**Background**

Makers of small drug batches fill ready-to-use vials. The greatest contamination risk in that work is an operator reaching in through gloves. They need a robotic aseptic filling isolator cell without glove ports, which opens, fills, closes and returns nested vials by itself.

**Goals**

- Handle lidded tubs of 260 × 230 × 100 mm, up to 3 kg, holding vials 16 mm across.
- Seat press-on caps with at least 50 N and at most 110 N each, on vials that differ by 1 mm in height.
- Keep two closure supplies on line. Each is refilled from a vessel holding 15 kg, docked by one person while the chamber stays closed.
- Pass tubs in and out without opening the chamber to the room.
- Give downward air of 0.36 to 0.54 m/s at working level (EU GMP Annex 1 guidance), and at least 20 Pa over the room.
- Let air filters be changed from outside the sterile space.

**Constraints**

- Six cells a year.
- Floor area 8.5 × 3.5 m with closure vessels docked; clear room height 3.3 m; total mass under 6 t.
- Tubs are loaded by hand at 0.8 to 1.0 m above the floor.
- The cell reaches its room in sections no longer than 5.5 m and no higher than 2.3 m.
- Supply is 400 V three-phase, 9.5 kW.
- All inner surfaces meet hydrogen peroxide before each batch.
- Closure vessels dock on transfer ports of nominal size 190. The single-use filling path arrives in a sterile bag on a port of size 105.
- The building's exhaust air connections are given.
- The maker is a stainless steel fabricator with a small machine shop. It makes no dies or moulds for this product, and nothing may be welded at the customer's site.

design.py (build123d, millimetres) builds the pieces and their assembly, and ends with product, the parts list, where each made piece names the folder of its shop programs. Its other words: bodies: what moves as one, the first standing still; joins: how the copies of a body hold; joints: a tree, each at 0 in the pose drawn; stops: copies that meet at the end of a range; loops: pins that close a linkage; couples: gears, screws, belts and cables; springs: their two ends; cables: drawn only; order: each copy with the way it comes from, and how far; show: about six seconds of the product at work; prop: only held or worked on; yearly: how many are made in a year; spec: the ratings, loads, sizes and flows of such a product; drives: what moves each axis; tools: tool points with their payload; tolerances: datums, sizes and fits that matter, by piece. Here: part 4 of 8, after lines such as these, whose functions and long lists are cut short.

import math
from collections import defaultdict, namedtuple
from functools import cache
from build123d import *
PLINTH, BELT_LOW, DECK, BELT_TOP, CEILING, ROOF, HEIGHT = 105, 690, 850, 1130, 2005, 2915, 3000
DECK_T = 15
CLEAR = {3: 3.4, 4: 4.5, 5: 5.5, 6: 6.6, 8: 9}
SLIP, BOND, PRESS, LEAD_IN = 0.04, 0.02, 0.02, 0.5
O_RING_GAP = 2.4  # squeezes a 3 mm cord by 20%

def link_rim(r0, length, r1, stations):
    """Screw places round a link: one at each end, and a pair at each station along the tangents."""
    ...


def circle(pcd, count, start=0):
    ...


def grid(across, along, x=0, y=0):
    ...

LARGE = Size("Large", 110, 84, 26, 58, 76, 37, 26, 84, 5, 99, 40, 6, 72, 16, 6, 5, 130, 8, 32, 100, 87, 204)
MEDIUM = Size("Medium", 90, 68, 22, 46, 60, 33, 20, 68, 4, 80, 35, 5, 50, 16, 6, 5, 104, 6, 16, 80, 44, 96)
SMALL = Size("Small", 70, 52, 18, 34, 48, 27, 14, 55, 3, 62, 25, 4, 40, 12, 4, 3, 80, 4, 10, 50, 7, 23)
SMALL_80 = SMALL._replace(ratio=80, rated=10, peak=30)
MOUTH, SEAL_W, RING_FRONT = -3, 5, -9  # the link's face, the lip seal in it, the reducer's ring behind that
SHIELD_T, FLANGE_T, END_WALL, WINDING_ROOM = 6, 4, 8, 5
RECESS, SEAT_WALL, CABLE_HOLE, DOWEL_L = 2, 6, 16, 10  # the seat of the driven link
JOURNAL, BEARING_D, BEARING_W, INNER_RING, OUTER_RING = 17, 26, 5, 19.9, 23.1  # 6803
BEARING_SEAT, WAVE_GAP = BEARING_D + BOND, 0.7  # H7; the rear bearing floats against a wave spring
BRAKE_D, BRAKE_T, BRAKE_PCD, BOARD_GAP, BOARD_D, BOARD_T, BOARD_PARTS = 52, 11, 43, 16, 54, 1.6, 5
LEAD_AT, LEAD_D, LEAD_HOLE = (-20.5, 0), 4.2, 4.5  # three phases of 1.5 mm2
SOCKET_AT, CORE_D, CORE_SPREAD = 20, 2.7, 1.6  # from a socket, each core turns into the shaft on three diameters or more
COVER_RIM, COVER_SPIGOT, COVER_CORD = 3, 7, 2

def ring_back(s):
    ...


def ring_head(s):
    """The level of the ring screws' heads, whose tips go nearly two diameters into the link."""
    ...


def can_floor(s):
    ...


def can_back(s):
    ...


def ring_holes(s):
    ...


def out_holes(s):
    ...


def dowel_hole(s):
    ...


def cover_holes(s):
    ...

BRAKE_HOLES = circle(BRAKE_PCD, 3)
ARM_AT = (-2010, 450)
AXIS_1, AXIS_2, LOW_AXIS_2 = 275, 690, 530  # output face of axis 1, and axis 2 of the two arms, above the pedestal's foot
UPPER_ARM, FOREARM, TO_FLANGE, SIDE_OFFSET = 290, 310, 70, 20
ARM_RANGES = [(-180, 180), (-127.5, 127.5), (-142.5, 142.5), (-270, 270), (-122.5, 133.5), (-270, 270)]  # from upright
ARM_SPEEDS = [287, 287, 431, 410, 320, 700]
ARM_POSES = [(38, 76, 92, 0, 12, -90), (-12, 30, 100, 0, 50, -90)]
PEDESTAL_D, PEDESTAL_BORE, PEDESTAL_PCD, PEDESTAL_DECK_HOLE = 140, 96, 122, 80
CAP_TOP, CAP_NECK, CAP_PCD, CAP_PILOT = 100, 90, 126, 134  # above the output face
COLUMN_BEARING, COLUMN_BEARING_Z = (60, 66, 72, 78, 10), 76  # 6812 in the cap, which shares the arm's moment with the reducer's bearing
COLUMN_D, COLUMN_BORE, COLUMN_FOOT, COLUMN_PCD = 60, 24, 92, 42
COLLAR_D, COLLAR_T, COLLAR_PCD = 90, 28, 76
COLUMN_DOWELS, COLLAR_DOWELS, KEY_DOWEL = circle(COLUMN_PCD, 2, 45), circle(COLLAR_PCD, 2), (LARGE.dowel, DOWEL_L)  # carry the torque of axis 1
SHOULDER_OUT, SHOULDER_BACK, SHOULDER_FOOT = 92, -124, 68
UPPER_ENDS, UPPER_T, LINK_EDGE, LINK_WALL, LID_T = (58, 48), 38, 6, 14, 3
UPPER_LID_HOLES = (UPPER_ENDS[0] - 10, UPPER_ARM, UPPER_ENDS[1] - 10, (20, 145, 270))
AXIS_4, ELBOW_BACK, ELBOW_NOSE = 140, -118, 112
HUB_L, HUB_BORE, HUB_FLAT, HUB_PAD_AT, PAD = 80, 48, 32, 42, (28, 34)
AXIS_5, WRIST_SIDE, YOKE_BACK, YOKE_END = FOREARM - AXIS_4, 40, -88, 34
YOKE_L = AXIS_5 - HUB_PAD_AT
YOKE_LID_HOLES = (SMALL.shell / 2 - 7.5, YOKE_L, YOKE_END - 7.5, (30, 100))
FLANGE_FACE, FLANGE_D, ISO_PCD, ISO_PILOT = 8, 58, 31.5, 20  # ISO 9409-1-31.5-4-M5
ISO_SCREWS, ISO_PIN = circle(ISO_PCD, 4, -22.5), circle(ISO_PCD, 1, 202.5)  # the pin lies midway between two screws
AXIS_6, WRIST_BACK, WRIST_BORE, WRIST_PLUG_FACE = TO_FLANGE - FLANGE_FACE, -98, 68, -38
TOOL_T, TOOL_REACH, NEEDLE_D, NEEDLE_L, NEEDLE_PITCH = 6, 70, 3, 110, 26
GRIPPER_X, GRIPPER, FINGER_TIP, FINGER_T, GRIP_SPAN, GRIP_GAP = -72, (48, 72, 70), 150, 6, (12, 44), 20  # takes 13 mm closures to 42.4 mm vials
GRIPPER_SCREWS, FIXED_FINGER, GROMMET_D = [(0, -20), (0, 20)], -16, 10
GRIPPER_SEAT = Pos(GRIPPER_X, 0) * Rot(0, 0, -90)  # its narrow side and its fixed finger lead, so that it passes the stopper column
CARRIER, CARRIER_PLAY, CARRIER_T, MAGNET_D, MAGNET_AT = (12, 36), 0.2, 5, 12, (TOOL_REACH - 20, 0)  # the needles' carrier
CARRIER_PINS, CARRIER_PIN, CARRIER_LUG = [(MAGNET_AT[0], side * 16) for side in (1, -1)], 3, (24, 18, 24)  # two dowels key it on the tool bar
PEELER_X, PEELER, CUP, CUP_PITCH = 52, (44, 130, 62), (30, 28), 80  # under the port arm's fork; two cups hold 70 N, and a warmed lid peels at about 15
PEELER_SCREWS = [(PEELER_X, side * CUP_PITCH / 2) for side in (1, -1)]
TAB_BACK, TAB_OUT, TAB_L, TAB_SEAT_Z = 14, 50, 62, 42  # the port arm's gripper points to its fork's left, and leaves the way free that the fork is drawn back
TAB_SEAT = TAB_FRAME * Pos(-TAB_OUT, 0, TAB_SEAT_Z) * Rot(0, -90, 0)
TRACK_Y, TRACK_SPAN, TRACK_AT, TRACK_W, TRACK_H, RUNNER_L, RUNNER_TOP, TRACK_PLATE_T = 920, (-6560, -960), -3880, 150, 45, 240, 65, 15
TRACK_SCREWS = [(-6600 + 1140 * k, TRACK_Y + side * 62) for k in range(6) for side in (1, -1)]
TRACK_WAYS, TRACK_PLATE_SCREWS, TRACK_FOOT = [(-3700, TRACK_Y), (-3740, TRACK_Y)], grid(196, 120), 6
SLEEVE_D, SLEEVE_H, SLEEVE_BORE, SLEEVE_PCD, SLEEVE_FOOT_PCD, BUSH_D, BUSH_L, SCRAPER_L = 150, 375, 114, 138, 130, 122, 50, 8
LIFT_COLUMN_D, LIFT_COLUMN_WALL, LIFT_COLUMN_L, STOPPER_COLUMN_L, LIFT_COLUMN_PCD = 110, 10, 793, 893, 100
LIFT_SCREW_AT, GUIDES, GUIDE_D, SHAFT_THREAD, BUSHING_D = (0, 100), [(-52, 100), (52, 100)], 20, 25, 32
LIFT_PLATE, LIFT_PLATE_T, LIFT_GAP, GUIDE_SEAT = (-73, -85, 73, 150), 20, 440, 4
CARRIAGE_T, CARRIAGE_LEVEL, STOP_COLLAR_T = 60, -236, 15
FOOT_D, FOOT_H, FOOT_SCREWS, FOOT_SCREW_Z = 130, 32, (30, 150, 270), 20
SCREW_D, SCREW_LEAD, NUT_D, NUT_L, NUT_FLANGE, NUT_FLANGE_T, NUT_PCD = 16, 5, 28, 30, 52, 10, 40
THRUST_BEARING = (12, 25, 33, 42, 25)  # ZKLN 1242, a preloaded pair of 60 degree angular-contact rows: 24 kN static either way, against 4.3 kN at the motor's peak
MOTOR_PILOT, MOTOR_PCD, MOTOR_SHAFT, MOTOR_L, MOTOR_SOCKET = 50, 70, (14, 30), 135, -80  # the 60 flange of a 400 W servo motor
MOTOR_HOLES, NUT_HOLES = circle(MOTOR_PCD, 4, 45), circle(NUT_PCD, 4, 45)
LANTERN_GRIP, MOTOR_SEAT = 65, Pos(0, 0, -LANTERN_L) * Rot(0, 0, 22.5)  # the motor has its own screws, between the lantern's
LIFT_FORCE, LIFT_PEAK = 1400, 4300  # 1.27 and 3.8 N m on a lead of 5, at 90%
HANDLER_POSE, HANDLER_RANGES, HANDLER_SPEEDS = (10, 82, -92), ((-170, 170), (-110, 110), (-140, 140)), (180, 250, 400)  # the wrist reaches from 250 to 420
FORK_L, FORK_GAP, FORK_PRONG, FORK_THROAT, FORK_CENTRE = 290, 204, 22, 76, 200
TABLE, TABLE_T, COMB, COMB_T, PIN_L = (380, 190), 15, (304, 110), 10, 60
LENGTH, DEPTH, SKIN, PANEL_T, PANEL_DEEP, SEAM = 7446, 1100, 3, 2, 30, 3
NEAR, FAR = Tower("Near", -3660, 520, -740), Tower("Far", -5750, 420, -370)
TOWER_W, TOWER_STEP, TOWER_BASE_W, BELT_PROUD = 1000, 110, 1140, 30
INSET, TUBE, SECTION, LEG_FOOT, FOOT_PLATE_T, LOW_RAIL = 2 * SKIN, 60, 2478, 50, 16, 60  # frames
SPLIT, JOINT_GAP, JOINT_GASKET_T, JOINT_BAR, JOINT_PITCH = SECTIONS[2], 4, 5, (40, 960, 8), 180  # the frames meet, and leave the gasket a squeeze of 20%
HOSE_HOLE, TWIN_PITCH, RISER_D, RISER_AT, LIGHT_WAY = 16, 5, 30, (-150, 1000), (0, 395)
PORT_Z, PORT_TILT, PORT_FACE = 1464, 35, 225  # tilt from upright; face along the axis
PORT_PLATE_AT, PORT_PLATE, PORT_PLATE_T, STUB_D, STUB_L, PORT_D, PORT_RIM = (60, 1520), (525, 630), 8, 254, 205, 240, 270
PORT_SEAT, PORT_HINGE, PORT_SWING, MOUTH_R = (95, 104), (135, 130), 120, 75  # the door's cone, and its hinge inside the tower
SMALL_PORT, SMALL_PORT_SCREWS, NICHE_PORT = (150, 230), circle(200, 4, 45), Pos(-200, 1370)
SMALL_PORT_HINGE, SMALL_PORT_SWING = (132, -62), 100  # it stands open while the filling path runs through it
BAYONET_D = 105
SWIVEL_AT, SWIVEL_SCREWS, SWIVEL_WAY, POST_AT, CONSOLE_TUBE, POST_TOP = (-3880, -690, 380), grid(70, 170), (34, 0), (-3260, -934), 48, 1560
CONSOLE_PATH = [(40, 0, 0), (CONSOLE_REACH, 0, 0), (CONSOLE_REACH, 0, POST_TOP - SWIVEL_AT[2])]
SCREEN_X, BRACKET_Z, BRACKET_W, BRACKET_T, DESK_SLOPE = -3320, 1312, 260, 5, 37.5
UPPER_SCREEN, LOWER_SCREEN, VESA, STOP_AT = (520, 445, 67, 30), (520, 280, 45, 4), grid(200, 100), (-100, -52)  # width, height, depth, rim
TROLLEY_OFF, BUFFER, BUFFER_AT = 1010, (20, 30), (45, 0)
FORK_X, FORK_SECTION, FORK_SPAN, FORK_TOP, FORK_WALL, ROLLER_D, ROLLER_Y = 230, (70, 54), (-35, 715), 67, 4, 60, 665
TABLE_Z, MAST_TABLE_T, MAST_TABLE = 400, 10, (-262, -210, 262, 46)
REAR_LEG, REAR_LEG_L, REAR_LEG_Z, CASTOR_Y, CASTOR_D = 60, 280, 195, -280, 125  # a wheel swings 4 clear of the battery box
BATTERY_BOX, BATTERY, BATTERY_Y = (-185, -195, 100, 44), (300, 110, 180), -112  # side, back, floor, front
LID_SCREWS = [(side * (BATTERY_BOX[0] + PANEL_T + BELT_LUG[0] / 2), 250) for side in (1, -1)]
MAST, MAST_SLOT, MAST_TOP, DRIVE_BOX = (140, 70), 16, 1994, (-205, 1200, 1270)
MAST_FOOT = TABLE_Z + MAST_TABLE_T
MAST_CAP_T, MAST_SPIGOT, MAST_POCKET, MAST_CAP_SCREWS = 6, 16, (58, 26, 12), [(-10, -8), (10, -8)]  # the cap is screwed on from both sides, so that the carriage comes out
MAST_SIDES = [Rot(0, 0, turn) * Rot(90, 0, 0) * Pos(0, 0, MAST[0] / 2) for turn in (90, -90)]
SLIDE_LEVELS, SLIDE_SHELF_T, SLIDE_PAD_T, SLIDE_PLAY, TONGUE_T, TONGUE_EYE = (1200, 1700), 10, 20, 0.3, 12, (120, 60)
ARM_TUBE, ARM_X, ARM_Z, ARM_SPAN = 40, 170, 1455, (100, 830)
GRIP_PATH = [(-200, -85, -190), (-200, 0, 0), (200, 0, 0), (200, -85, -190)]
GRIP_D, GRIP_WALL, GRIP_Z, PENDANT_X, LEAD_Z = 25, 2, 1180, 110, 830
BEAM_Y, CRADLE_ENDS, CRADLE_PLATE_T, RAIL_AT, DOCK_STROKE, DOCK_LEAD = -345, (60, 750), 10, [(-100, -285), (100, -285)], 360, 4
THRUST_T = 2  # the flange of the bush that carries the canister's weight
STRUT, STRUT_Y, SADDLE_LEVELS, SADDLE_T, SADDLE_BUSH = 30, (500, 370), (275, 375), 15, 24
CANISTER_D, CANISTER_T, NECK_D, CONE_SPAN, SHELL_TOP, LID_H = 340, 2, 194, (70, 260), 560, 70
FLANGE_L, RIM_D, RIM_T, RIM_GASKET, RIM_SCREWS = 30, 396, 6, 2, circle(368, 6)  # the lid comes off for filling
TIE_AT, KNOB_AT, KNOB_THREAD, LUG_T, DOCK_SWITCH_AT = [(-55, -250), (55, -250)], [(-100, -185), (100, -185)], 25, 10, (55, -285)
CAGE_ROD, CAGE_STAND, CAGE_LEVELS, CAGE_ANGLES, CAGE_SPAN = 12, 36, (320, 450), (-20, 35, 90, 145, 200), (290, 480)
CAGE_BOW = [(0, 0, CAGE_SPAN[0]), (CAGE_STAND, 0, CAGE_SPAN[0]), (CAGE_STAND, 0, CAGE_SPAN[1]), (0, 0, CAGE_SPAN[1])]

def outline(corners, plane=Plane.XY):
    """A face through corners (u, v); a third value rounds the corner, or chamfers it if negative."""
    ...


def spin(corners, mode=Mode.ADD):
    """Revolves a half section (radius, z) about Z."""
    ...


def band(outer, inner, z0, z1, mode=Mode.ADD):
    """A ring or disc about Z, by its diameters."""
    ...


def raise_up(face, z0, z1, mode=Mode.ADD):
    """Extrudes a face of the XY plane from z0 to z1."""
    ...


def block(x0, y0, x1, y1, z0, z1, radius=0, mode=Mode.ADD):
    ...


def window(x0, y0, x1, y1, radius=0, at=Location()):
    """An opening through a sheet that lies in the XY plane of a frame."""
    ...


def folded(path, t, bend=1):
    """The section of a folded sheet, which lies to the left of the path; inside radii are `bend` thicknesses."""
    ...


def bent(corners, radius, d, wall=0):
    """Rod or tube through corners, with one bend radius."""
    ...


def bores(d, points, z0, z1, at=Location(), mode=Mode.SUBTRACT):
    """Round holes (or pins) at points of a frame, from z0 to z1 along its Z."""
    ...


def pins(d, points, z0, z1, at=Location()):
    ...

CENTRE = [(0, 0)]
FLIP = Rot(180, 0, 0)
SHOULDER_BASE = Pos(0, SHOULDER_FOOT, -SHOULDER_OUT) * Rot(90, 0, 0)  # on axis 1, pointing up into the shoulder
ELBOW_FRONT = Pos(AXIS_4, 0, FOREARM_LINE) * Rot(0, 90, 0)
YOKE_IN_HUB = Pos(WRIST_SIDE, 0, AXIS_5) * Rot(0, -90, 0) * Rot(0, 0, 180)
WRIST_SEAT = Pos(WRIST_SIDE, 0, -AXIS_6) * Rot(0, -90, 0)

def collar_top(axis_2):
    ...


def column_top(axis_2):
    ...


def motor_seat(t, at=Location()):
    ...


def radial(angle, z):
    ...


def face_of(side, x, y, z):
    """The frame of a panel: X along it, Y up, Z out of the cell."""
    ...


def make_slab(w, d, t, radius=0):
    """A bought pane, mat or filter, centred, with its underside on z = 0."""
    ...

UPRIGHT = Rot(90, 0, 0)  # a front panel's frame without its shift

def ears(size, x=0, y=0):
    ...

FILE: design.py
# ---------------------------------------------------------------- transfer ports
def make_port_plate():
    """Its mouth is an oval as large as the stub's bore, so that the port's door swings through and no closure lodges"""
    (w, h), (x, z), r = PORT_PLATE, PORT_PLATE_AT, MOUTH_R
    across = STUB_D / 2 - SKIN
    centre = across / math.sin(math.radians(PORT_TILT)) - r
    flank = (across ** 2 + centre ** 2 - r ** 2) / (2 * (across - r))
    u, v = r * (flank - across) / (flank - r), centre * flank / (flank - r)
    with BuildPart() as plate:
        block(-w / 2, -h / 2, w / 2, h / 2, 0, PORT_PLATE_T, 70)
        with BuildSketch() as mouth:
            with BuildLine():
                for way in (1, -1):
                    ThreePointArc((way * u, -way * v), (way * across, 0), (way * u, way * v))
                    ThreePointArc((way * u, way * v), (0, way * (centre + r)), (-way * u, way * v))
            make_face()
        raise_up(mouth.sketch.moved(Pos(-x, PORT_Z - z)), 0, PORT_PLATE_T, Mode.SUBTRACT)
    return plate.part


def make_port_stub():
    rise = STUB_D / 2 / math.tan(math.radians(PORT_TILT))
    with BuildPart() as stub:
        band(STUB_D, STUB_D - 2 * SKIN, 0, STUB_L + rise + 1)
        split(bisect_by=Plane((0, 0, STUB_L), z_dir=(-rise, 0, STUB_D / 2)), keep=Keep.BOTTOM)
    return stub.part


def on_hinge(y, z):
    return Pos(0, y, z) * Rot(0, 90, 0)


def make_port():
    """With the two straps that carry its door's hinge into the tower."""
    y, z = PORT_HINGE
    with BuildPart() as port:
        spin([(STUB_D / 2, STUB_L - 8), (PORT_RIM / 2, STUB_L - 8), (PORT_RIM / 2, PORT_FACE, -2), (PORT_SEAT[0], PORT_FACE), (PORT_SEAT[1], STUB_L), (STUB_D / 2, STUB_L)])
        for x in (20, -28):
            extrude(Plane.YZ.offset(x) * outline([(107, STUB_L + 1), (115, STUB_L + 1), (115, z + 18), (y + 8, z + 4), (y + 8, z - 8), (y - 8, z - 8), (107, z + 10)]), 8, dir=RIGHT)
        pins(8, CENTRE, -21, 21, on_hinge(y, z))
    return port.part


def make_port_door():
    (y, z), (top, foot) = PORT_HINGE, PORT_SEAT
    with BuildPart() as door:
        spin([(0, STUB_L), (foot - 0.02, STUB_L), (top - 0.02 + (foot - top) / (PORT_FACE - STUB_L), PORT_FACE - 1), (0, PORT_FACE - 1)])
        extrude(Plane.YZ * outline([(50, STUB_L + 1), (80, STUB_L + 1), (100, z + 20), (y + 2, z + 6), (y - 2, z - 6), (85, z + 7)]), 19.95, both=True)
        pins(18, CENTRE, -19.95, 19.95, on_hinge(y, z))
        bores(8.06, CENTRE, -20, 20, on_hinge(y, z))
    return door.part


def make_port_lever():
    r = PORT_RIM / 2
    with BuildPart() as lever:
        block(r, -20, r + 12, 20, STUB_L - 4, PORT_FACE - 4, 2)
        block(r + 4, -110, r + 12, 60, STUB_L - 2, PORT_FACE - 6, 3)
    return lever.part


def make_small_port():
    bore, d = SMALL_PORT
    with BuildPart() as port:
        spin([(BAYONET_D / 2, 20), (bore / 2 - 0.5, 20), (bore / 2 - 0.5, -SKIN), (d / 2, -SKIN), (d / 2, -30, 5), (BAYONET_D / 2, -30)])
        y, z = SMALL_PORT_HINGE
        for x in (22, -34):
            extrude(Plane.YZ.offset(x) * outline([(85, -28), (108, -28), (y + 18, z + 14, 10), (y + 18, z - 18, 10), (y - 18, z - 18, 10)]), 12, dir=RIGHT)
        pins(16, CENTRE, -23, 23, on_hinge(y, z))
        bores(6, SMALL_PORT_SCREWS, -SKIN, -20)
    return port.part


def make_small_port_door():
    """Door, hinge arm, and the handle by which the port arm's fork works it."""
    y, z = SMALL_PORT_HINGE
    with BuildPart() as door:
        spin([(0, -30), (70, -30), (70, -48, 8), (0, -48)])
        block(-18, -10, 18, y, -75, -47, 8)
        pins(36, CENTRE, -21.95, 21.95, on_hinge(y, z))
        bores(16.06, CENTRE, -22, 22, on_hinge(y, z))
        block(20, -130, 40, 20, -90, -47, 8)
        pins(44, [(30, -120)], -115, -85)
    return door.part


def make_beta_flange():
    with BuildPart() as flange:
        spin([(45, 5), (BAYONET_D / 2, 5), (BAYONET_D / 2, 20), (100, 20, 4), (100, 55, 6), (45, 55)])
    return flange.part


def make_beta_bag():
    """The hoses are welded into its tail."""
    with BuildPart() as bag:
        spin([(45, 55), (84, 55), (102, 112, 60), (82, 175, 60), (36, 215, 20), (32, 250, 10), (5, 250), (5, 200), (45, 170)])
    return bag.part


# ---------------------------------------------------------------- console
def make_swivel_base():
    wall = SKIN - NEAR.deep - TOWER_STEP - SWIVEL_AT[1]
    with BuildPart() as base:
        block(-50, wall - 10, 50, wall, -100, 100, 2)
        for z0, z1 in ((36, 56), (-56, -36)):
            raise_up(outline([(-30, wall - 9), (-30, -30, 28), (30, -30, 28), (30, wall - 9)]), z0, z1)
        band(20, 0, -36, 36)
        bores(CLEAR[6], SWIVEL_SCREWS, -wall, 10 - wall, UPRIGHT)
        bores(20, [SWIVEL_WAY], -wall, 10 - wall, UPRIGHT)
        bores(8, CENTRE, 40, 56)
    return base.part


def make_swivel_plate():
    """Leads the console's moment into the tower's leg"""
    with BuildPart() as plate:
        block(-55, -150, NEAR.x - INSET - TUBE - SWIVEL_AT[0], 150, -DECK_T, 0)
        bores(6, SWIVEL_SCREWS, -DECK_T, 0)
        bores(20, [SWIVEL_WAY], -DECK_T, 0)
    return plate.part


def make_swivel_hub():
    with BuildPart() as hub:
        band(60, 0, -35.95, 35.95)
        pins(58, CENTRE, 0, 100, Rot(0, 90, 0))
        bores(CONSOLE_TUBE, CENTRE, CONSOLE_PATH[0][0], 100, Rot(0, 90, 0))
        band(20.06, 0, -36, 36, Mode.SUBTRACT)
        block(16, -8, CONSOLE_PATH[0][0], 32, -9, 9, 4, Mode.SUBTRACT)
    return hub.part


def make_console_tube():
    with BuildPart() as tube:
        bent(CONSOLE_PATH, 2 * CONSOLE_TUBE + 4, CONSOLE_TUBE, 3)
    return tube.part


UPPER_SCREEN_AT = Pos(0, -BRACKET_T, 255) * UPRIGHT
DESK = Pos(0, -BRACKET_T, BRACKET_T * math.tan(math.radians(DESK_SLOPE / 2))) * Rot(90 - DESK_SLOPE, 0, 0)
LOWER_SCREEN_AT = DESK * Pos(0, -235)


def make_screen_bracket():
    slope = math.radians(DESK_SLOPE)
    with BuildPart() as bracket:
        extrude(Plane.YZ * folded([(-320 * math.sin(slope), -320 * math.cos(slope)), (0, 0), (0, 330)], BRACKET_T), BRACKET_W / 2, both=True)
        for at in (UPPER_SCREEN_AT, LOWER_SCREEN_AT):
            bores(CLEAR[6], VESA, -BRACKET_T, 0, at)  # VESA 200 x 100
        bores(22.5, [STOP_AT], -BRACKET_T, 0, DESK)
    return bracket.part


def make_screen_case(size):
    w, h, deep, rim = size
    with BuildPart() as case:
        block(-w / 2, -h / 2, w / 2, h / 2, 0, deep, 8)
        block(rim - w / 2, rim - h / 2, w / 2 - rim, h / 2 - rim, deep - 4, deep, 5, Mode.SUBTRACT)
        bores(6, VESA, 0, 14)
    return case.part


def make_screen_glass(size):
    w, h, _, rim = size
    return make_slab(w - 2 * rim - 3, h - 2 * rim - 3, 4, 4)


def make_stop_button():
    with BuildPart() as button:
        spin([(0, -45), (9, -45), (9, -18), (11, -18), (11, 0), (15, 0), (15, 16), (20, 16), (20, 30, 6), (0, 30)])
    return button.part


# ---------------------------------------------------------------- trolley
def make_trolley_fork():
    w, h = FORK_SECTION
    with BuildPart() as fork:
        extrude(Plane.XZ * folded([(w / 2, -h), (w / 2, 0), (-w / 2, 0), (-w / 2, -h)], FORK_WALL), FORK_SPAN[1] - FORK_SPAN[0], dir=BACK)
        axle = Pos(0, ROLLER_Y - FORK_SPAN[0], ROLLER_D / 2 - FORK_TOP) * Rot(0, 90, 0)
        bores(CLEAR[8], CENTRE, -w, w, axle)
    return fork.part


def make_fork_roller():
    """With the sleeve that its bolt clamps."""
    width = FORK_SECTION[0] - 2 * FORK_WALL
    with BuildPart() as roller:
        band(16, 8.1, 0, width)
        band(ROLLER_D, 8.1, 1.5, width - 1.5)
    return roller.part


def make_mast_table():
    with BuildPart() as table:
        block(*MAST_TABLE, 0, MAST_TABLE_T, 6)
        motor_seat(MAST_TABLE_T)
        bores(30, [(0, -120)], 0, MAST_TABLE_T)
        bores(6, [BUFFER_AT], 0, MAST_TABLE_T)
    return table.part


def make_castor_fork():
    top = REAR_LEG_Z - REAR_LEG / 2 - FOOT_PLATE_T
    with BuildPart() as fork:
        band(56, 0, top - 22, top)
        band(16, 0, top, top + FOOT_PLATE_T)
        for x in (17, -20):
            extrude(Plane.YZ.offset(x) * outline([(24, top - 20), (-26, top - 20), (-56, CASTOR_D / 2 - 14, 10), (-24, CASTOR_D / 2 - 14, 10)]), 3, dir=RIGHT)
        pins(10, [(-CASTOR_D / 2, -38)], -18, 18, Rot(0, 90, 0))
    return fork.part


def make_castor_wheel():
    with BuildPart() as wheel:
        spin([(5.05, -16), (CASTOR_D / 2, -16, 8), (CASTOR_D / 2, 16, 8), (5.05, 16)])
    return wheel.part


def make_battery_box():
    side, back, floor, front = BATTERY_BOX
    with BuildPart() as box:
        extrude(Plane.XZ.offset(-back) * folded([(side, TABLE_Z), (side, floor), (-side, floor), (-side, TABLE_Z)], PANEL_T), front - back, dir=BACK)
        bores(CLEAR[5], ears(BATTERY, 0, BATTERY_Y), floor, floor + PANEL_T)
    return box.part


def make_battery_lid():
    """One opens on the battery, the other on the motor."""
    side, _, floor, _ = BATTERY_BOX
    with BuildPart() as lid:
        block(side, floor, -side, TABLE_Z - 1, 0, PANEL_T, 2 * PANEL_T)
        bores(CLEAR[6], LID_SCREWS, 0, PANEL_T)
    return lid.part


def make_mast():
    """A channel; two strips close it but for the tongue's slot."""
    w, d = MAST
    with BuildPart() as mast:
        raise_up(folded([(-w / 2, d / 2 - SKIN), (-w / 2, -d / 2), (w / 2, -d / 2), (w / 2, d / 2 - SKIN)], SKIN), 0, MAST_TOP - MAST_FOOT)
        for side in MAST_SIDES:
            bores(CLEAR[5], MAST_CAP_SCREWS, -SKIN, 0, Pos(0, 0, MAST_TOP - MAST_FOOT) * side)
    return mast.part


def make_mast_cap():
    """Its spigot finds the mast, and its pocket takes the buffer"""
    (x, y), (u, v, corner) = (side / 2 - SKIN - SLIDE_PLAY for side in MAST), MAST_POCKET
    with BuildPart() as cap:
        block(-MAST[0] / 2, -MAST[1] / 2, MAST[0] / 2, MAST[1] / 2, 0, MAST_CAP_T, 2 * SKIN)
        block(-x, -y, x, y, -MAST_SPIGOT, 0, 5)
        block(-u, -v, u, v, -MAST_SPIGOT, 0, corner, Mode.SUBTRACT)
        bores(16, CENTRE, 0, MAST_CAP_T)
        bores(6, [BUFFER_AT], 0, MAST_CAP_T)
        for side in MAST_SIDES:
            bores(5, MAST_CAP_SCREWS, u - MAST[0] / 2, 0, side)
    return cap.part


def make_buffer():
    d, h = BUFFER
    with BuildPart() as buffer:
        spin([(0, -6), (3, -6), (3, 0), (d / 2, 0), (d / 2, h, 2), (0, h)])
    return buffer.part


def make_drive_box():
    """Its back and sloping top."""
    back, low, high = DRIVE_BOX
    with BuildPart() as box:
        extrude(Plane.YZ * folded([(-MAST[1] / 2 - 1, high), (back, low), (back, MAST_FOOT)], PANEL_T), MAST[0] / 2, both=True)
        bores(HOSE_HOLE, [(0, LEAD_Z)], -PANEL_T, 0, face_of("front", 0, back, 0))
    return box.part


def make_drive_box_side():
    (back, low, high), front = DRIVE_BOX, -MAST[1] / 2 + 2 * SKIN
    with BuildPart() as side:
        raise_up(outline([(back, MAST_FOOT), (front, MAST_FOOT), (front, high), (-MAST[1] / 2 - 1, high), (back, low)]), -PANEL_T / 2, PANEL_T / 2)
    return side.part

def make_slide_shelf():
    with BuildPart() as shelf:
        block(-58, -27, 58, 27, 0, SLIDE_SHELF_T, 4)
        bores(NUT_D + 1, CENTRE, 0, SLIDE_SHELF_T)
        bores(5, NUT_HOLES, 0, SLIDE_SHELF_T)
    return shelf.part


def make_slide_pad():
    x, y = MAST[0] / 2 - SKIN - SLIDE_PLAY, MAST[1] / 2 - SKIN - SLIDE_PLAY
    with BuildPart() as pad:
        block(-x, -y, x, y, 0, SLIDE_PAD_T, 5)
        bores(NUT_D + 1, CENTRE, 0, SLIDE_PAD_T)
        bores(CLEAR[5], NUT_HOLES, 0, SLIDE_PAD_T)
    return pad.part


def make_tongue():
    """Reaches through the mast's slot; the yoke passes through its eye, and is welded all round on both sides. Seen from the side."""
    low, high, (reach, half), r = SLIDE_LEVELS[0] + SLIDE_SHELF_T, SLIDE_LEVELS[1] - SLIDE_SHELF_T, TONGUE_EYE, ARM_TUBE / 2 + 0.2
    with BuildPart() as tongue:
        raise_up(outline([(16, low), (45, low), (reach, ARM_Z - half, 20), (reach, ARM_Z + half, 20), (45, high), (16, high)]), -TONGUE_T / 2, TONGUE_T / 2)
        window(-r, -r, r, r, 4, Pos(ARM_SPAN[0] - ARM_TUBE / 2, ARM_Z))
    return tongue.part


def make_grip():
    with BuildPart() as grip:
        bent(GRIP_PATH, 2 * GRIP_D, GRIP_D, GRIP_WALL)
        bores(CLEAR[5], [(PENDANT_X, 0)], -GRIP_D, GRIP_D, UPRIGHT)
    return grip.part


def make_tube_plug(d, wall, hole=0):
    """Its soft ribs stand 0.6 over the tube's bore, and are drawn as the shank that they fold into"""
    with BuildPart() as plug:
        spin([(hole / 2, -12), (d / 2 - wall, -12, -1), (d / 2 - wall, 0), (d / 2, 0), (d / 2, 4, 2), (hole / 2, 4)])
    return plug.part


def make_pendant():
    """Sits on the grip by a saddle."""
    with BuildPart() as pendant:
        raise_up(outline([(-30, 18, 6), (-2, 18), (-2, -18), (-20, -60), (-52, -140, 10), (-80, -128, 10), (-48, -35, 20), (-30, -12)]), -25, 25)
        band(GRIP_D, 0, -25, 25, Mode.SUBTRACT)
        bores(CLEAR[5], CENTRE, -30, 0, Rot(0, 90, 0))
    return pendant.part


# ---------------------------------------------------------------- cradle and canister
CRADLE = Pos(0, TROLLEY_OFF - PORT_PLATE_T, PORT_Z) * Rot(PORT_TILT, 0, 0) * Pos(0, 0, PORT_FACE)


def strut_length(y):
    """From the top of a cross arm to the underside of the slanting beam."""
    under = (CRADLE * Pos(0, BEAM_Y - ARM_TUBE / 2, 0)).position
    return under.Z + (under.Y - y) / math.tan(math.radians(PORT_TILT)) - ARM_Z - ARM_TUBE / 2


def make_cradle_plate():
    with BuildPart() as plate:
        raise_up(outline([(-ARM_X - 22, BEAM_Y - 22, 4), (ARM_X + 22, BEAM_Y - 22, 4), (ARM_X + 22, BEAM_Y + 22, 4), (125, -258, 10), (-125, -258, 10), (-ARM_X - 22, BEAM_Y + 22, 4)]), 0, CRADLE_PLATE_T)
        bores(CLEAR[8], RAIL_AT, 0, CRADLE_PLATE_T)
        bores(16, [(0, RAIL_AT[0][1])], 0, CRADLE_PLATE_T)
        bores(12, [DOCK_SWITCH_AT], 0, CRADLE_PLATE_T)
    return plate.part


def make_saddle():
    with BuildPart() as saddle:
        raise_up(outline([(-125, -315, 10), (125, -315, 10), (125, -130), (-125, -130)]), 0, SADDLE_T)
        band(CANISTER_D, 0, 0, SADDLE_T, Mode.SUBTRACT)
        bores(SADDLE_BUSH, RAIL_AT, 0, SADDLE_T)
        bores(CLEAR[8], KNOB_AT, 0, SADDLE_T)
        bores(CAGE_ROD, TIE_AT, 0, SADDLE_T)
        at = Pos(0, RAIL_AT[0][1])
        bores(NUT_D + 1, CENTRE, 0, SADDLE_T, at)
        bores(5, NUT_HOLES, 0, SADDLE_T, at)
    return saddle.part


def make_canister_lug():
    """Lies on the lower saddle, which two knobs draw it onto"""
    with BuildPart() as lug:
        raise_up(outline([(-120, -205, 10), (120, -205, 10), (120, -130), (-120, -130)]), 0, LUG_T)
        band(CANISTER_D, 0, 0, LUG_T, Mode.SUBTRACT)
        bores(8, KNOB_AT, 0, LUG_T)
    return lug.part


def make_star_knob():
    with BuildPart() as knob:
        spin([(0, -KNOB_THREAD), (4, -KNOB_THREAD), (4, 0), (8, 0), (8, 20), (20, 28), (20, 55, 6), (0, 55)])
    return knob.part


def make_dock_switch():
    """Senses the upper saddle: the lift runs only while the canister is drawn right back"""
    with BuildPart() as switch:
        spin([(0, 1), (6, 1), (6, CRADLE_PLATE_T), (15, CRADLE_PLATE_T), (15, 50, 3), (0, 50)])
    return switch.part


def make_dock_screw():
    low, high = CRADLE_ENDS
    with BuildPart() as screw:
        spin([(0, low - 70), (6, low - 70), (6, low + THRUST_T), (SCREW_D / 2, low + THRUST_T), (SCREW_D / 2, high), (6, high), (6, high + CRADLE_PLATE_T), (0, high + CRADLE_PLATE_T)])
    return screw.part


def make_thrust_bush():
    with BuildPart() as bush:
        spin([(6.03, -CRADLE_PLATE_T), (8 + PRESS, -CRADLE_PLATE_T), (8 + PRESS, 0), (11, 0), (11, THRUST_T), (6.03, THRUST_T)])
    return bush.part


def make_handwheel():
    with BuildPart() as wheel:
        spin([(6, -8), (14, -8), (14, -3), (48, -3), (48, -7, 3), (62, -7, 6), (62, 7, 6), (48, 7, 3), (48, 3), (14, 3), (14, 22), (6, 22)])
        bores(30, circle(62, 5), -3, 3)
    return wheel.part


def make_canister_cone():
    """Spun, with a flat rim at its small end."""
    low, high = CONE_SPAN
    with BuildPart() as cone:
        revolve(Plane.XZ * folded([(80, low), (NECK_D / 2 + 8, low), (CANISTER_D / 2, high - 20), (CANISTER_D / 2, high)], CANISTER_T), Axis.Z)
    return cone.part


def make_canister_shell():
    with BuildPart() as shell:
        band(CANISTER_D, CANISTER_D - 2 * CANISTER_T, CONE_SPAN[1], SHELL_TOP)
    return shell.part


def make_canister_lid():
    r, t = CANISTER_D / 2, CANISTER_T
    with BuildPart() as lid:
        spin([(20, 0), (r, 0, 30), (r, LID_H), (r - t, LID_H), (r - t, t, 30 - t), (20, t)])
    return lid.part


def make_canister_rim(bore, t):
    """A flange of shell or lid, or the gasket between the two."""
    with BuildPart() as rim:
        band(RIM_D, bore, 0, t)
        bores(CLEAR[5], RIM_SCREWS, 0, t)
    return rim.part


def make_canister_flange():
    """Its lid locks to the port's door and swings in with it; it is drawn in the flange"""
    with BuildPart() as flange:
        spin([(80, 0), (PORT_D / 2, 0, -2), (PORT_D / 2, 18, -2), (NECK_D / 2 + 4, 18), (NECK_D / 2 + 4, FLANGE_L), (80, FLANGE_L), (80, 16), (0, 16), (0, 4), (80, 4)])
    return flange.part


def make_iris_valve():
    """Keeps the closures off the lid, and lets them down a hopperful at a time."""
    low, high, neck = FLANGE_L, CONE_SPAN[0], NECK_D / 2
    with BuildPart() as valve:
        spin([(0, low + 18), (80, low + 18), (80, low), (neck, low), (neck, low + 10), (116, low + 10, 2), (116, high - 10, 2), (neck + 10, high - 10), (neck + 10, high), (80, high), (80, high - 18), (0, high - 18)])
        block(114, -10, 146, 10, low + 14, high - 14, 3)
    return valve.part


def make_vent_valve():
    with BuildPart() as valve:
        spin([(0, 0), (32, 0), (32, 12), (22, 12), (22, 30), (42, 36), (42, 62, 6), (14, 62), (14, 110), (0, 110)])
        pins(64, [(-98, 0)], 12, 44, Rot(0, 90, 0))
    return valve.part


def make_cage_bow():
    with BuildPart() as bow:
        bent(CAGE_BOW, CAGE_ROD + 6, CAGE_ROD)
    return bow.part


def make_hoop(radius):
    with BuildPart() as hoop:
        Torus(radius, CAGE_ROD / 2)
    return hoop.part


# ---------------------------------------------------------------- places, bodies, joins and order of assembly
PLACES, BODIES = defaultdict(list), defaultdict(list, frame=[])
JOINS, JOINTS, COUPLES, DRIVES, TOOLS, CABLES, STOPS, LOOPS, SPRINGS, ORDER = [], [], [], [], [], [], [], [], [], []
UP, DOWN, FRONT, BACK, RIGHT, LEFT = (0, 0, 1), (0, 0, -1), (0, -1, 0), (0, 1, 0), (1, 0, 0), (-1, 0, 0)


class Bench:
    """Assembly steps. Places and ways are given in the frame `at`, and new copies belong to `body`."""

    def __init__(self, at=Location(), body="frame", steps=None):
        self.at, self.body, self.steps = at, body, [] if steps is None else steps

    def on(self, at=Location(), body=None):
        """The same steps, seen from another frame."""
        return Bench(self.at * at, body or self.body, self.steps)

    def aside(self, at=Location(), body=None):
        """A group that is built aside."""
        return Bench(self.at * at, body or self.body)

    def point(self, *xyz):
        return [round(v, 4) for v in (self.at * Pos(*xyz)).position]

    def way(self, way):
        return [round(v, 6) for v in ((self.at * Pos(*way)).position - self.at.position).normalized()]

    def copy(self, piece, at=Location(), body=None):
        PLACES[piece].append(self.at * at)
        name = f"{piece}-{len(PLACES[piece])}"
        BODIES[body or self.body].append(name)
        return name

    def step(self, names, way=UP, travel=60):
        self.steps.append({"put": names, "from": self.way(way), "travel": travel})

    def detour(self, *moves):
        """Gives the last step a way of several straight moves, from its place outward."""
        self.steps[-1] = {"put": self.steps[-1]["put"], "path": [[round(v * Vector(move).length, 3) for v in self.way(move)] for move in moves]}

    def put(self, piece, *places, way=UP, travel=60, **joins):
        """Copies of one piece in one step, with their joins; gives their names, or the name of a single one."""
        names = [self.copy(piece, at) for at in places or [Location()]]
        self.step(names, way, travel)
        for name in names:
            join(name, **joins)
        return names if len(names) > 1 else names[0]

    def screws(self, kind, d, length, points, z=0, way=1, travel=None):
        """Screws with their heads at z, and toward +Z (way 1) or -Z."""
        turn = Location() if way > 0 else FLIP
        return self.put(f"{kind} screw M{d}x{length}", *[Pos(x, y, z) * turn for x, y in points], way=(0, 0, way), travel=travel or length + 5)

    def clinch(self, points, z, sheet):
        """Nuts pressed into a sheet whose back is at z."""
        self.put("Clinch nut M6", *at_points(points, z, FLIP), way=DOWN, travel=10, press=sheet)

    def fit(self, name, group, way=UP, travel=150):
        self.steps.append({"group": name, "steps": group.steps})
        self.step(["@" + name], way, travel)

    def via(self, xyz, way, body=None):
        """A point on a cable's way."""
        return [body or self.body, self.point(*xyz), self.way(way)]

    def joint(self, name, kind, moves, xyz=(0, 0, 0), way=UP, on=None, **more):
        JOINTS.append({"name": name, "type": kind, "on": on or self.body, "moves": moves, "at": self.point(*xyz), "axis": self.way(way), **more})


def join(name, **joins):
    for kind, others in joins.items():
        JOINS.extend([name, other, kind] for other in ([others] if isinstance(others, str) else others))


def cable(d, finish, *through):
    CABLES.append({"d": d, "finish": finish, "through": list(through)})


def harness(*through):
    """Three single cores side by side, which take a joint's twist: 48 V and its return of 2.5 mm2, and 24 V with the bus. Their contacts are threaded through, then latched into the keyed plug."""
    for k, finish in enumerate(("red plastic", "black plastic", "green plastic")):
        before = Vector(*through[0][2])
        across, points = Plane((0, 0, 0), z_dir=before).from_local_coords(circle(2 * CORE_SPREAD, 3)[k]), []
        for body, point, way in through:
            after = Vector(*way)
            across, before = across - (before + after) * (across.dot(after) / (1 + before.dot(after))), after
            points.append([body, [round(v, 3) for v in Vector(*point) + across], way])
        cable(CORE_D, finish, *points)


def at_points(points, z=0, turn=Location()):
    return [Pos(x, y, z) * turn for x, y in points]


cell = Bench(steps=ORDER)
infeed_module = cell.aside()


def module(x):
    """The bench of the transport module in which x lies."""
    return infeed_module if x < SPLIT else cell


def rotary_joint(bench, name, s, parent, child, span, speed, turn=0, inverted=False, housing=None):
    """Builds a cartridge and slides it into its link. The bench stands in the link's frame at the output face, and the output is turned by `turn`.
    In an inverted joint the cartridge rides in the child, and its output is fast to the parent. Gives a bench in the output's frame.
    The dowel is pressed into the loose reducer, with an anvil behind its output. Hubs are bonded with retaining compound, screws are set with thread locker, and the motor's lead is sleeved where it passes the housing."""
    case_body, out_body = (child, parent) if inverted else (parent, child)
    fast, n, back = name + " rotor", s.name, can_back(s)
    case = bench.on(body=case_body)
    unit = case.aside()
    shaft_group = unit.aside(body=fast)
    shaft = shaft_group.put(f"{n} rotor shaft")
    rotor = shaft_group.put(f"{n} rotor", travel=70, glue=shaft)
    outer = []
    for z, way in ((ring_back(s) - END_WALL, UP), (can_floor(s) - BEARING_W, DOWN)):
        rings = [shaft_group.copy("Rotor bearing inner ring", Pos(0, 0, z)), unit.copy("Rotor bearing outer ring", Pos(0, 0, z))]
        shaft_group.step(rings, way, 35)
        join(rings[0], press=shaft)
        outer.append(rings[1])
    can = unit.put(f"{n} motor housing")
    unit.put("Wave spring", Pos(0, 0, can_floor(s) - BEARING_W - WAVE_GAP), travel=60)
    stator = unit.put(f"{n} stator", travel=45, glue=can)
    unit.fit(fast, shaft_group, UP, 85)
    unit.put(f"{n} motor shield", travel=25, glue=outer[0])
    reducer = unit.aside()
    ring, output, wave = reducer.copy(f"{n} reducer ring"), reducer.copy(f"{n} reducer output", Rot(0, 0, turn), out_body), reducer.copy(f"{n} wave generator", body=fast)
    reducer.step([ring, output, wave], UP, 20)
    reducer.on(Rot(0, 0, turn), out_body).put(f"Dowel {s.dowel}x{DOWEL_L}", *at_points(dowel_hole(s), -DOWEL_L / 2), travel=15, press=output)
    unit.fit(name + " reducer", reducer, UP, 20)
    join(wave, glue=shaft)
    unit.on(body=out_body).put(f"{n} cable guard", travel=110, glue=output)
    disc = unit.copy("Brake disc", Pos(0, 0, back - 9), fast)
    unit.step([unit.copy("Brake", Pos(0, 0, back)), disc], DOWN, 25)
    join(disc, glue=shaft)
    unit.on(body=fast).put("Encoder ring", Pos(0, 0, back - BOARD_GAP + 1), way=DOWN, travel=10, glue=shaft)
    unit.put("Servo drive", Pos(0, 0, back - BOARD_GAP), way=DOWN, travel=10)
    unit.screws("Cap", 3, 25, BRAKE_HOLES, back - BOARD_GAP - BOARD_T, -1)
    case.fit(name + " cartridge", unit, UP, 30 - back)
    case.screws("Cap", s.ring_m, s.ring_screw, ring_holes(s), ring_head(s))
    case.put(f"{n} lip seal", Pos(0, 0, MOUTH - SEAL_W), travel=15, press=housing)
    out = bench.on(Rot(0, 0, turn), out_body)
    case.joint(name, "hinge", child, on=parent, range=list(span))
    case.joint(fast, "hinge", fast)
    COUPLES.append({"follows": fast, "drive": name, "ratio": s.ratio if inverted else -s.ratio, "between": [wave, output], "unit": True})
    DRIVES.append({"joint": name, "by": [stator, rotor], "rated": s.rated, "peak": s.peak, "speed": speed, "brake": True})
    cable(LEAD_D, "orange plastic", case.via((*LEAD_AT, can_floor(s) + 3), DOWN), case.via((*LEAD_AT, back - BOARD_GAP), DOWN))
    cable(2, "red plastic", case.via((0, 22, back - BRAKE_T), DOWN), case.via((0, 22, back - BOARD_GAP), DOWN))
    return out


def screw_to_output(out, s):
    out.screws("Cap", s.out_m, s.out_screw, out_holes(s), SEAT_WALL)


def close_round(bench, s):
    """A round cover with its O-ring, in a frame that points out of the link."""
    cover = bench.aside()
    cover.put(f"{s.name} cover")
    cover.put(f"{s.name} cover ring", Pos(0, 0, -COVER_SPIGOT / 2), way=DOWN, travel=10)
    bench.fit(f"cover {len(PLACES['Button screw M3x8'])}", cover, UP, 15)
    bench.screws("Button", 3, 8, cover_holes(s), COVER_RIM)


def socket(case, s, side, way=UP):
    """The end of a bus cable in one of a drive's two sockets."""
    return case.via((0, side * SOCKET_AT, can_back(s) - BOARD_GAP - BOARD_PARTS), way)


def crest(case, s, side, way):
    """Half way round the turn between a socket and the cable guard."""
    return case.via((0, side * SOCKET_AT / 2, can_back(s) - BOARD_GAP - BOARD_PARTS - SOCKET_AT / 2), way)


def leaves_by_shaft(case, s, out_body, side=-1):
    """From a drive's second socket, round into the cable guard, and out at the output face."""
    return [socket(case, s, side, DOWN), crest(case, s, side, (0, -side, 0)), case.via((0, 0, can_back(s) - BOARD_GAP - BOARD_PARTS), UP), case.via((0, 0, 0), UP, out_body)]


def with_pilot(bench, piece):
    """A tool with its pilot, grommet and pin, built aside. Gives its group and the tool's name."""
    group = bench.aside()
    tool = group.put(piece)
    pilot = group.put("Tool pilot", way=DOWN, travel=15, press=tool)
    group.put("Grommet", travel=15, press=pilot)
    group.put(f"Dowel 5x{DOWEL_L}", *at_points(ISO_PIN, -DOWEL_L / 2), way=DOWN, travel=15, press=tool)
    return group, tool


def six_axis_arm(bench, arm, pose, column_piece, axis_2):
    """Builds an arm from its base out; the bench stands under its pedestal. Gives the benches of its flange, its wrist and its base.
    Lids and flat joints are sealed with a formed-in-place silicone bead, which is not drawn"""
    links = [f"{arm} {link}" for link in ("shoulder", "upper arm", "elbow", "forearm", "wrist", "flange")]

    def axis(k, case, s, housing, turn=0, inverted=False):
        span = [end - (pose[k] if k else 0) for end in ARM_RANGES[k]]
        return rotary_joint(case, f"{arm} axis {k + 1}", s, links[k - 1] if k else bench.body, links[k], span, ARM_SPEEDS[k], turn, inverted, housing)

    base = bench.on(Pos(0, 0, AXIS_1))
    column = axis(0, base, LARGE, base.put("Pedestal"), pose[0])
    dowel, half = "Dowel %dx%d" % KEY_DOWEL, KEY_DOWEL[1] / 2
    keyed = column.aside()
    post = keyed.put(column_piece)
    keyed.put(dowel, *at_points(COLUMN_DOWELS, column_top(axis_2) - half), travel=20, press=post)
    column.fit(arm + " column", keyed, UP, 20)
    screw_to_output(column, LARGE)
    hood, seat = base.aside(), Pos(0, 0, COLUMN_BEARING_Z)
    cap = hood.put("Pedestal cap")
    rings = [hood.copy("Column bearing inner ring", seat, links[0]), hood.copy("Column bearing outer ring", seat)]
    hood.step(rings, DOWN, 100)
    join(rings[0], glue=post)
    join(rings[1], press=cap)
    base.fit(arm + " cap", hood, UP, 340)
    base.screws("Cap", 4, 12, circle(CAP_PCD, 4), MOUTH + 6)
    base.put("Column seal", Pos(0, 0, CAP_TOP - 8), travel=240, press=cap)
    collar = column.on(Pos(0, 0, collar_top(axis_2)))
    keyed = collar.aside()
    disc = keyed.put("Column collar")
    keyed.put(dowel, *at_points(COLLAR_DOWELS, -half), travel=20, press=disc)
    collar.fit(arm + " collar", keyed, UP, 15)
    collar.screws("Button", 6, 30, circle(COLUMN_PCD, 4), -5)
    shoulder = collar.on(SHOULDER_BASE.inverse())
    housing = shoulder.put("Shoulder", way=FRONT, travel=15)
    for point in circle(COLLAR_PCD, 4, 45):
        collar.screws("Cap", 5, 40, [point], -COLLAR_T, -1)
    upper = axis(1, shoulder, LARGE, housing, pose[1] - 90)
    close_round(shoulder.on(Pos(0, 0, SHOULDER_BACK) * FLIP), LARGE)
    upper.put("Upper arm", travel=20)
    screw_to_output(upper, LARGE)

    elbow = upper.aside(Pos(UPPER_ARM, 0, 0) * Rot(0, 0, pose[2]), links[2])
    housing = elbow.put("Elbow")
    axis(2, elbow, MEDIUM, housing, -pose[2], inverted=True)
    upper.fit(links[2], elbow, DOWN, 20)
    screw_to_output(upper.on(Pos(UPPER_ARM, 0, 0)), MEDIUM)
    upper.put("Upper arm lid", Pos(0, 0, UPPER_T), travel=10)
    upper.screws("Button", 3, 8, link_rim(*UPPER_LID_HOLES), UPPER_T + LID_T)
    elbow = upper.on(Pos(UPPER_ARM, 0, 0) * Rot(0, 0, pose[2]), links[2])
    nose = elbow.on(ELBOW_FRONT)
    hub = axis(3, nose, SMALL_80, housing, pose[3])
    close_round(elbow.on(Pos(0, 0, ELBOW_BACK) * FLIP), MEDIUM)

    hub.put("Forearm hub", travel=20)
    screw_to_output(hub, SMALL)
    close_round(hub.on(Pos(0, 0, HUB_L) * Rot(0, 0, 60)), SMALL)
    yoke = hub.aside(YOKE_IN_HUB)
    housing = yoke.put("Forearm")
    bend = axis(4, yoke, SMALL_80, housing, pose[4] + 180)
    wrist = bend.on(WRIST_SEAT.inverse())
    housing = bend.put("Wrist", WRIST_SEAT.inverse(), travel=20)
    screw_to_output(bend, SMALL)
    flange = axis(5, wrist, SMALL, housing, pose[5])
    bend.put("Wrist side cap", Pos(0, 0, WRIST_SIDE - WRIST_PLUG_FACE), travel=10, glue=housing)
    wrist.put("Wrist rear cap", Pos(0, 0, WRIST_BACK) * FLIP, way=DOWN, travel=10, glue=housing)
    flange.put("Tool flange", travel=15)
    flange.screws("Cap", 4, 12, out_holes(SMALL), 3.5)
    hub.fit(links[3], yoke, RIGHT, 90)
    yoke = hub.on(YOKE_IN_HUB)
    yoke.screws("Cap", 5, 30, grid(*PAD, YOKE_L), -12, -1)
    yoke.put("Forearm lid", Pos(0, 0, YOKE_BACK) * FLIP, way=DOWN, travel=10)
    yoke.screws("Button", 3, 16, link_rim(*YOKE_LID_HOLES), YOKE_BACK - 12, -1)

    harness(*leaves_by_shaft(base, LARGE, links[0]), collar.via((0, 0, 12), UP), shoulder.via((0, 39, -104), DOWN), shoulder.via((0, 29.5, -114), FRONT), socket(shoulder, LARGE, 1))
    end = can_back(MEDIUM) - BOARD_GAP - BOARD_PARTS
    harness(*leaves_by_shaft(shoulder, LARGE, links[1]), upper.via((24, 0, 26), RIGHT), upper.via((UPPER_ARM / 2, 18, 24), RIGHT), upper.via((UPPER_ARM - 24, 0, 26), RIGHT), upper.via((UPPER_ARM, 0, 0), DOWN),
            elbow.via((0, 0, end), DOWN), crest(elbow, MEDIUM, -1, FRONT), socket(elbow, MEDIUM, -1))
    harness(socket(elbow, MEDIUM, 1, DOWN), elbow.via((12, 17, end - 12), (1, -0.3, 0)), elbow.via((27, 13, -95), (1, -0.1, 1)), elbow.via((41, 14, -81), (1, 0.4, 0.9)), socket(nose, SMALL, 1))
    harness(*leaves_by_shaft(nose, SMALL, links[3]), hub.via((0, 0, 20), UP), hub.via((22, 0, HUB_PAD_AT), RIGHT), yoke.via((YOKE_L, 0, -30), DOWN), yoke.via((70, 0, -80), (-1, 0, -0.4)),
            yoke.via((11, -19, -93), (-1, -0.2, 0)), socket(yoke, SMALL, -1))
    harness(*leaves_by_shaft(yoke, SMALL, links[4], 1), wrist.via((30, 0, -73), DOWN), wrist.via((27, 5, -87), (-0.5, 0.6, -1)), wrist.via((10, 16, -94), (-1, 0.4, 0)), socket(wrist, SMALL, 1))
    return Bench(flange.at * Pos(0, 0, FLANGE_FACE), links[5], bench.steps), wrist, base


def gripper(hand, name):
    """A gripper on its seat, with the joint and the drive of its finger."""
    unit = [hand.copy("Gripper"), hand.copy("Gripper finger", body=name + " finger")]
    hand.step(unit, UP, 120)
    hand.screws("Button", 5, 12, GRIPPER_SCREWS, 0, -1)
    span = [end - GRIP_GAP for end in GRIP_SPAN]
    hand.joint(name, "slide", name + " finger", (0, FIXED_FINGER + GRIP_GAP, GRIPPER[2]), BACK, range=span)
    STOPS.extend({"joint": name, "at": end, "between": unit} for end in span)
    DRIVES.append({"joint": name, "by": unit, "rated": 40, "peak": 60, "speed": 100, "brake": False})


def filling_arm():
    """Stands on the deck, with the needles and a gripper for vials and closures."""
    deck = cell.on(Pos(*ARM_AT, DECK))
    whole = deck.aside()
    tool, wrist, base = six_axis_arm(whole, "filling arm", ARM_POSES[0], "Arm column", AXIS_2)
    loose, bar = with_pilot(tool, "Tool bar")
    magnet = loose.put("Carrier magnet", Pos(*MAGNET_AT), travel=15, glue=bar)
    loose.put(f"Dowel {CARRIER_PIN}x{DOWEL_L}", *at_points(CARRIER_PINS, TOOL_T - DOWEL_L), way=DOWN, travel=15, press=bar)
    gripper(loose.on(GRIPPER_SEAT), "gripper")
    tool.fit("filling tool", loose, UP, 30)
    tool.screws("Button", 5, 12, ISO_SCREWS, TOOL_T)
    tool.put("Filling needle", magnet=magnet)
    tool.detour((0, 0, TOOL_T - DOWEL_L - 0.5), (50, 0, 0))
    TOOLS.append({"on": bar, "at": tool.point(0, 0, TOOL_T + 20), "payload_kg": 3.5})
    cable(3, "dark grey rubber", *leaves_by_shaft(wrist, SMALL, tool.body), tool.via((0, 0, TOOL_T + 4), UP), tool.via((-12, 0, 33), (-1, 0, 0.8)), tool.via((GRIPPER_X + GRIPPER[1] / 2, 0, 40), LEFT))
    deck.put("Pedestal ring", Pos(0, 0, O_RING_GAP / 2), travel=10)
    deck.fit("filling arm", whole, UP, 40)
    deck.screws("Cap", 8, 30, circle(PEDESTAL_PCD, 4, 45), -DECK_T, -1)
    return tool, base


def port_arm():
    """Rides the track, and carries tubs on a fork: in from the infeed, from the ports' feeders, and out to the outfeed.
    Its peeler opens them, and its gripper takes the needles' carrier from the small port to the filling arm."""
    deck = cell.on(Pos(0, 0, DECK))
    runner = deck.on(Pos(TRACK_AT, TRACK_Y), "track runner")
    track = [deck.copy("Track", Pos(0, TRACK_Y)), runner.copy("Track runner")]
    deck.step(track, UP, 1200)
    deck.screws("Button", 6, 16, [p for p in TRACK_SCREWS if p[0] > SPLIT], TRACK_FOOT)
    span = [end - TRACK_AT for end in TRACK_SPAN]
    deck.joint("track", "slide", "track runner", (TRACK_AT, TRACK_Y, TRACK_H), RIGHT, range=span)
    STOPS.extend({"joint": "track", "at": end, "between": track} for end in span)
    DRIVES.append({"joint": "track", "by": track, "rated": 200, "peak": 600, "speed": 1000, "brake": True})
    top = runner.on(Pos(0, 0, RUNNER_TOP + TRACK_PLATE_T))
    whole = top.aside()
    tool, wrist, base = six_axis_arm(whole, "port arm", ARM_POSES[1], "Short arm column", LOW_AXIS_2)
    loose, fork = with_pilot(tool, "Port fork")
    gripper(loose.on(TAB_SEAT), "port gripper")
    loose.put("Lid peeler", travel=30)
    loose.screws("Button", 5, 12, PEELER_SCREWS, 0, -1)
    tool.fit("port tool", loose, UP, 30)
    tool.screws("Button", 5, 12, ISO_SCREWS, TOOL_T)
    TOOLS.append({"on": fork, "at": tool.point(FORK_CENTRE, 0, 0), "payload_kg": 3.5})
    peeler = PEELER_X - PEELER[0] / 2
    cable(3, "dark grey rubber", *leaves_by_shaft(wrist, SMALL, tool.body), tool.via((0, 0, TOOL_T + 14), UP), tool.via((peeler, 0, 45), RIGHT))
    cable(3, "dark grey rubber", tool.via((PEELER_X, -PEELER[1] / 2, TAB_SEAT_Z), FRONT), tool.via((GRIPPER[1] / 2 - TAB_BACK, -TAB_OUT - 40, TAB_SEAT_Z), LEFT))
    whole.put("Pedestal ring", Pos(0, 0, O_RING_GAP / 2), way=DOWN, travel=10)
    whole.put("Track plate", Pos(0, 0, -TRACK_PLATE_T) * FLIP, way=DOWN, travel=20)
    whole.screws("Cap", 8, 30, circle(PEDESTAL_PCD, 4, 45), -TRACK_PLATE_T, -1)
    top.fit("port arm", whole, UP, 40)
    for side, pair in ((-1, TRACK_PLATE_SCREWS[:2]), (1, TRACK_PLATE_SCREWS[2:])):
        top.screws("Cap", 8, 30, pair)
        top.detour((0, 0, 35), (450 * side, 0, 0))
    cable(9, "orange plastic", runner.via((0, SOCKET_AT, RUNNER_TOP), UP), socket(base, LARGE, 1))


def screw_drive(bench, name, screw_piece, nut_at, carriage):
    """Ball screw and nut, coupled; the bench stands under the plate that carries them."""
    screw, nut = bench.copy(screw_piece, body=name + " screw"), bench.copy("Lift screw nut", nut_at, carriage)
    COUPLES.append({"follows": name + " screw", "drive": name, "ratio": -360 / SCREW_LEAD, "between": [screw, nut], "unit": True})
    return screw, nut


def screw_motor(bench, name, screw, speed):
    """Fixed bearing, lock nut, lantern, coupling and motor, from below. The nut is tightened and locked before the lantern covers it."""
    fast, low = name + " screw", Pos(0, 0, -THRUST_BEARING[4])
    rings = [bench.copy("Thrust bearing inner ring", low, fast), bench.copy("Thrust bearing outer ring", low)]
    bench.step(rings, DOWN, 55)
    join(rings[0], press=screw)
    bench.on(body=fast).put("Screw lock nut", low * FLIP, way=DOWN, travel=40)
    bench.put("Lantern", way=DOWN, travel=55, press=rings[1])
    bench.screws("Cap", 5, 75, MOTOR_HOLES, -LANTERN_GRIP, -1, travel=100)
    coupling = bench.on(body=fast).put("Coupling", way=DOWN, travel=55, clamp=screw)
    seat = bench.on(MOTOR_SEAT)
    motor = [seat.copy("Lift motor"), seat.copy("Lift motor shaft", Pos(0, 0, -60), fast)]
    bench.step(motor, DOWN, 40)
    join(coupling, clamp=motor[1])
    seat.screws("Cap", 5, 16, MOTOR_HOLES, -7, -1, travel=150)
    bench.joint(fast, "hinge", fast)
    DRIVES.append({"joint": name, "by": motor, "rated": LIFT_FORCE, "peak": LIFT_PEAK, "speed": speed, "brake": True})
    return seat.via((44, 0, MOTOR_SOCKET), LEFT)

def column_lift(deck, name, raised, stroke, turning):
    """Lift under the deck, and its sleeve above. Gives the bench of the column's top, the motor's socket and the carriage's bench."""
    unit, moving = deck.aside(), name + " carriage"
    top, floor = -DECK_T - LIFT_PLATE_T, -DECK_T - LIFT_PLATE_T - LIFT_GAP
    seat = Pos(0, 0, CARRIAGE_LEVEL + raised)
    slider = unit.aside(seat, moving)
    carriage = slider.put("Handler carriage" if turning else "Stopper carriage")
    slider.put("Ball bushing", *at_points(GUIDES, MOUTH - CARRIAGE_T), travel=70, glue=carriage)
    out = rotary_joint(slider, "handler turn", LARGE, moving, "handler column", [end - HANDLER_POSE[0] for end in HANDLER_RANGES[0]], HANDLER_SPEEDS[0], HANDLER_POSE[0], housing=carriage) if turning else slider
    out.put("Column foot", travel=20)
    screw_to_output(out, LARGE)
    spindle = Bench(unit.at * Pos(*LIFT_SCREW_AT, floor - LIFT_PLATE_T), "frame", unit.steps)
    nut_level = CARRIAGE_LEVEL + raised + MOUTH - CARRIAGE_T - floor + LIFT_PLATE_T
    screw, nut = screw_drive(spindle, name, "Lift screw", Pos(0, 0, nut_level), moving)
    slider.step([screw, nut], DOWN, 330)
    slider.on(Pos(*LIFT_SCREW_AT)).screws("Button", 5, 20, NUT_HOLES, MOUTH - CARRIAGE_T - NUT_FLANGE_T, -1)
    steady = Pos(0, 0, LIFT_PLATE_T + LIFT_GAP)
    rings = [spindle.copy("Screw bearing inner ring", steady, name + " screw"), spindle.copy("Screw bearing outer ring", steady)]
    slider.step(rings, UP, 20)
    join(rings[0], press=screw)
    unit.put("Lift top plate", Pos(0, 0, -DECK_T))
    guides = unit.put("Lift guide", *at_points(GUIDES, floor - GUIDE_SEAT), way=DOWN, travel=20)
    unit.screws("Cap", 8, 30, GUIDES, -DECK_T - 9)
    upper = unit.put("Stop collar", Pos(*GUIDES[0], CARRIAGE_LEVEL + raised + MOUTH + stroke[1]), way=DOWN, travel=LIFT_GAP, clamp=guides[0])
    unit.fit(moving, slider, DOWN, 480)
    lower = unit.put("Stop collar", Pos(*GUIDES[0], CARRIAGE_LEVEL + raised + MOUTH - CARRIAGE_T + stroke[0] - STOP_COLLAR_T), way=DOWN, travel=200, clamp=guides[0])
    STOPS.extend({"joint": name, "at": end, "between": [carriage, collar]} for end, collar in zip(stroke, (lower, upper)))
    unit.put("Lift bottom plate", Pos(0, 0, floor - LIFT_PLATE_T), way=DOWN, travel=50)
    unit.screws("Cap", 8, 30, GUIDES, floor - LIFT_PLATE_T, -1)
    motor = screw_motor(spindle, name, screw, 250)
    deck.put("Sleeve ring", Pos(0, 0, O_RING_GAP / 2), travel=10)
    sleeve = deck.put("Sleeve", travel=20)
    deck.fit(name + " unit", unit, DOWN, 60)
    for x, y in sorted(circle(SLEEVE_FOOT_PCD, 4, 45), reverse=True):
        deck.screws("Cap", 8, 50, [(x, y)], top, -1)
        deck.detour((0, 0, -52), (-480, 0, 0))
    deck.put("Column bush", Pos(0, 0, SLEEVE_H - BUSH_L - SCRAPER_L), travel=70, press=sleeve)
    deck.put("Scraper ring", Pos(0, 0, SLEEVE_H - SCRAPER_L), travel=15, press=sleeve)
    deck.put("Sleeve cap" if turning else "Station table", Pos(0, 0, SLEEVE_H), travel=20)
    deck.screws(*(("Button", 5, 20) if turning else ("Cap", 5, 30)), circle(SLEEVE_PCD, 4, 45), SLEEVE_H + (10 if turning else TABLE_T))
    column = Bench(out.at, out.body, deck.steps)
    piece, length = ("Lift column", LIFT_COLUMN_L) if turning else ("Stopper column", STOPPER_COLUMN_L)
    column.put(piece, Pos(0, 0, SEAT_WALL), travel=680)
    for angle in FOOT_SCREWS:
        column.on(radial(angle, FOOT_SCREW_Z)).screws("Button", 6, 16, CENTRE, FOOT_D / 2, travel=60)
    deck.joint(name, "slide", moving, (*GUIDES[0], CARRIAGE_LEVEL + raised - CARRIAGE_T / 2), range=list(stroke))
    return column.on(Pos(0, 0, SEAT_WALL + length)), motor, slider
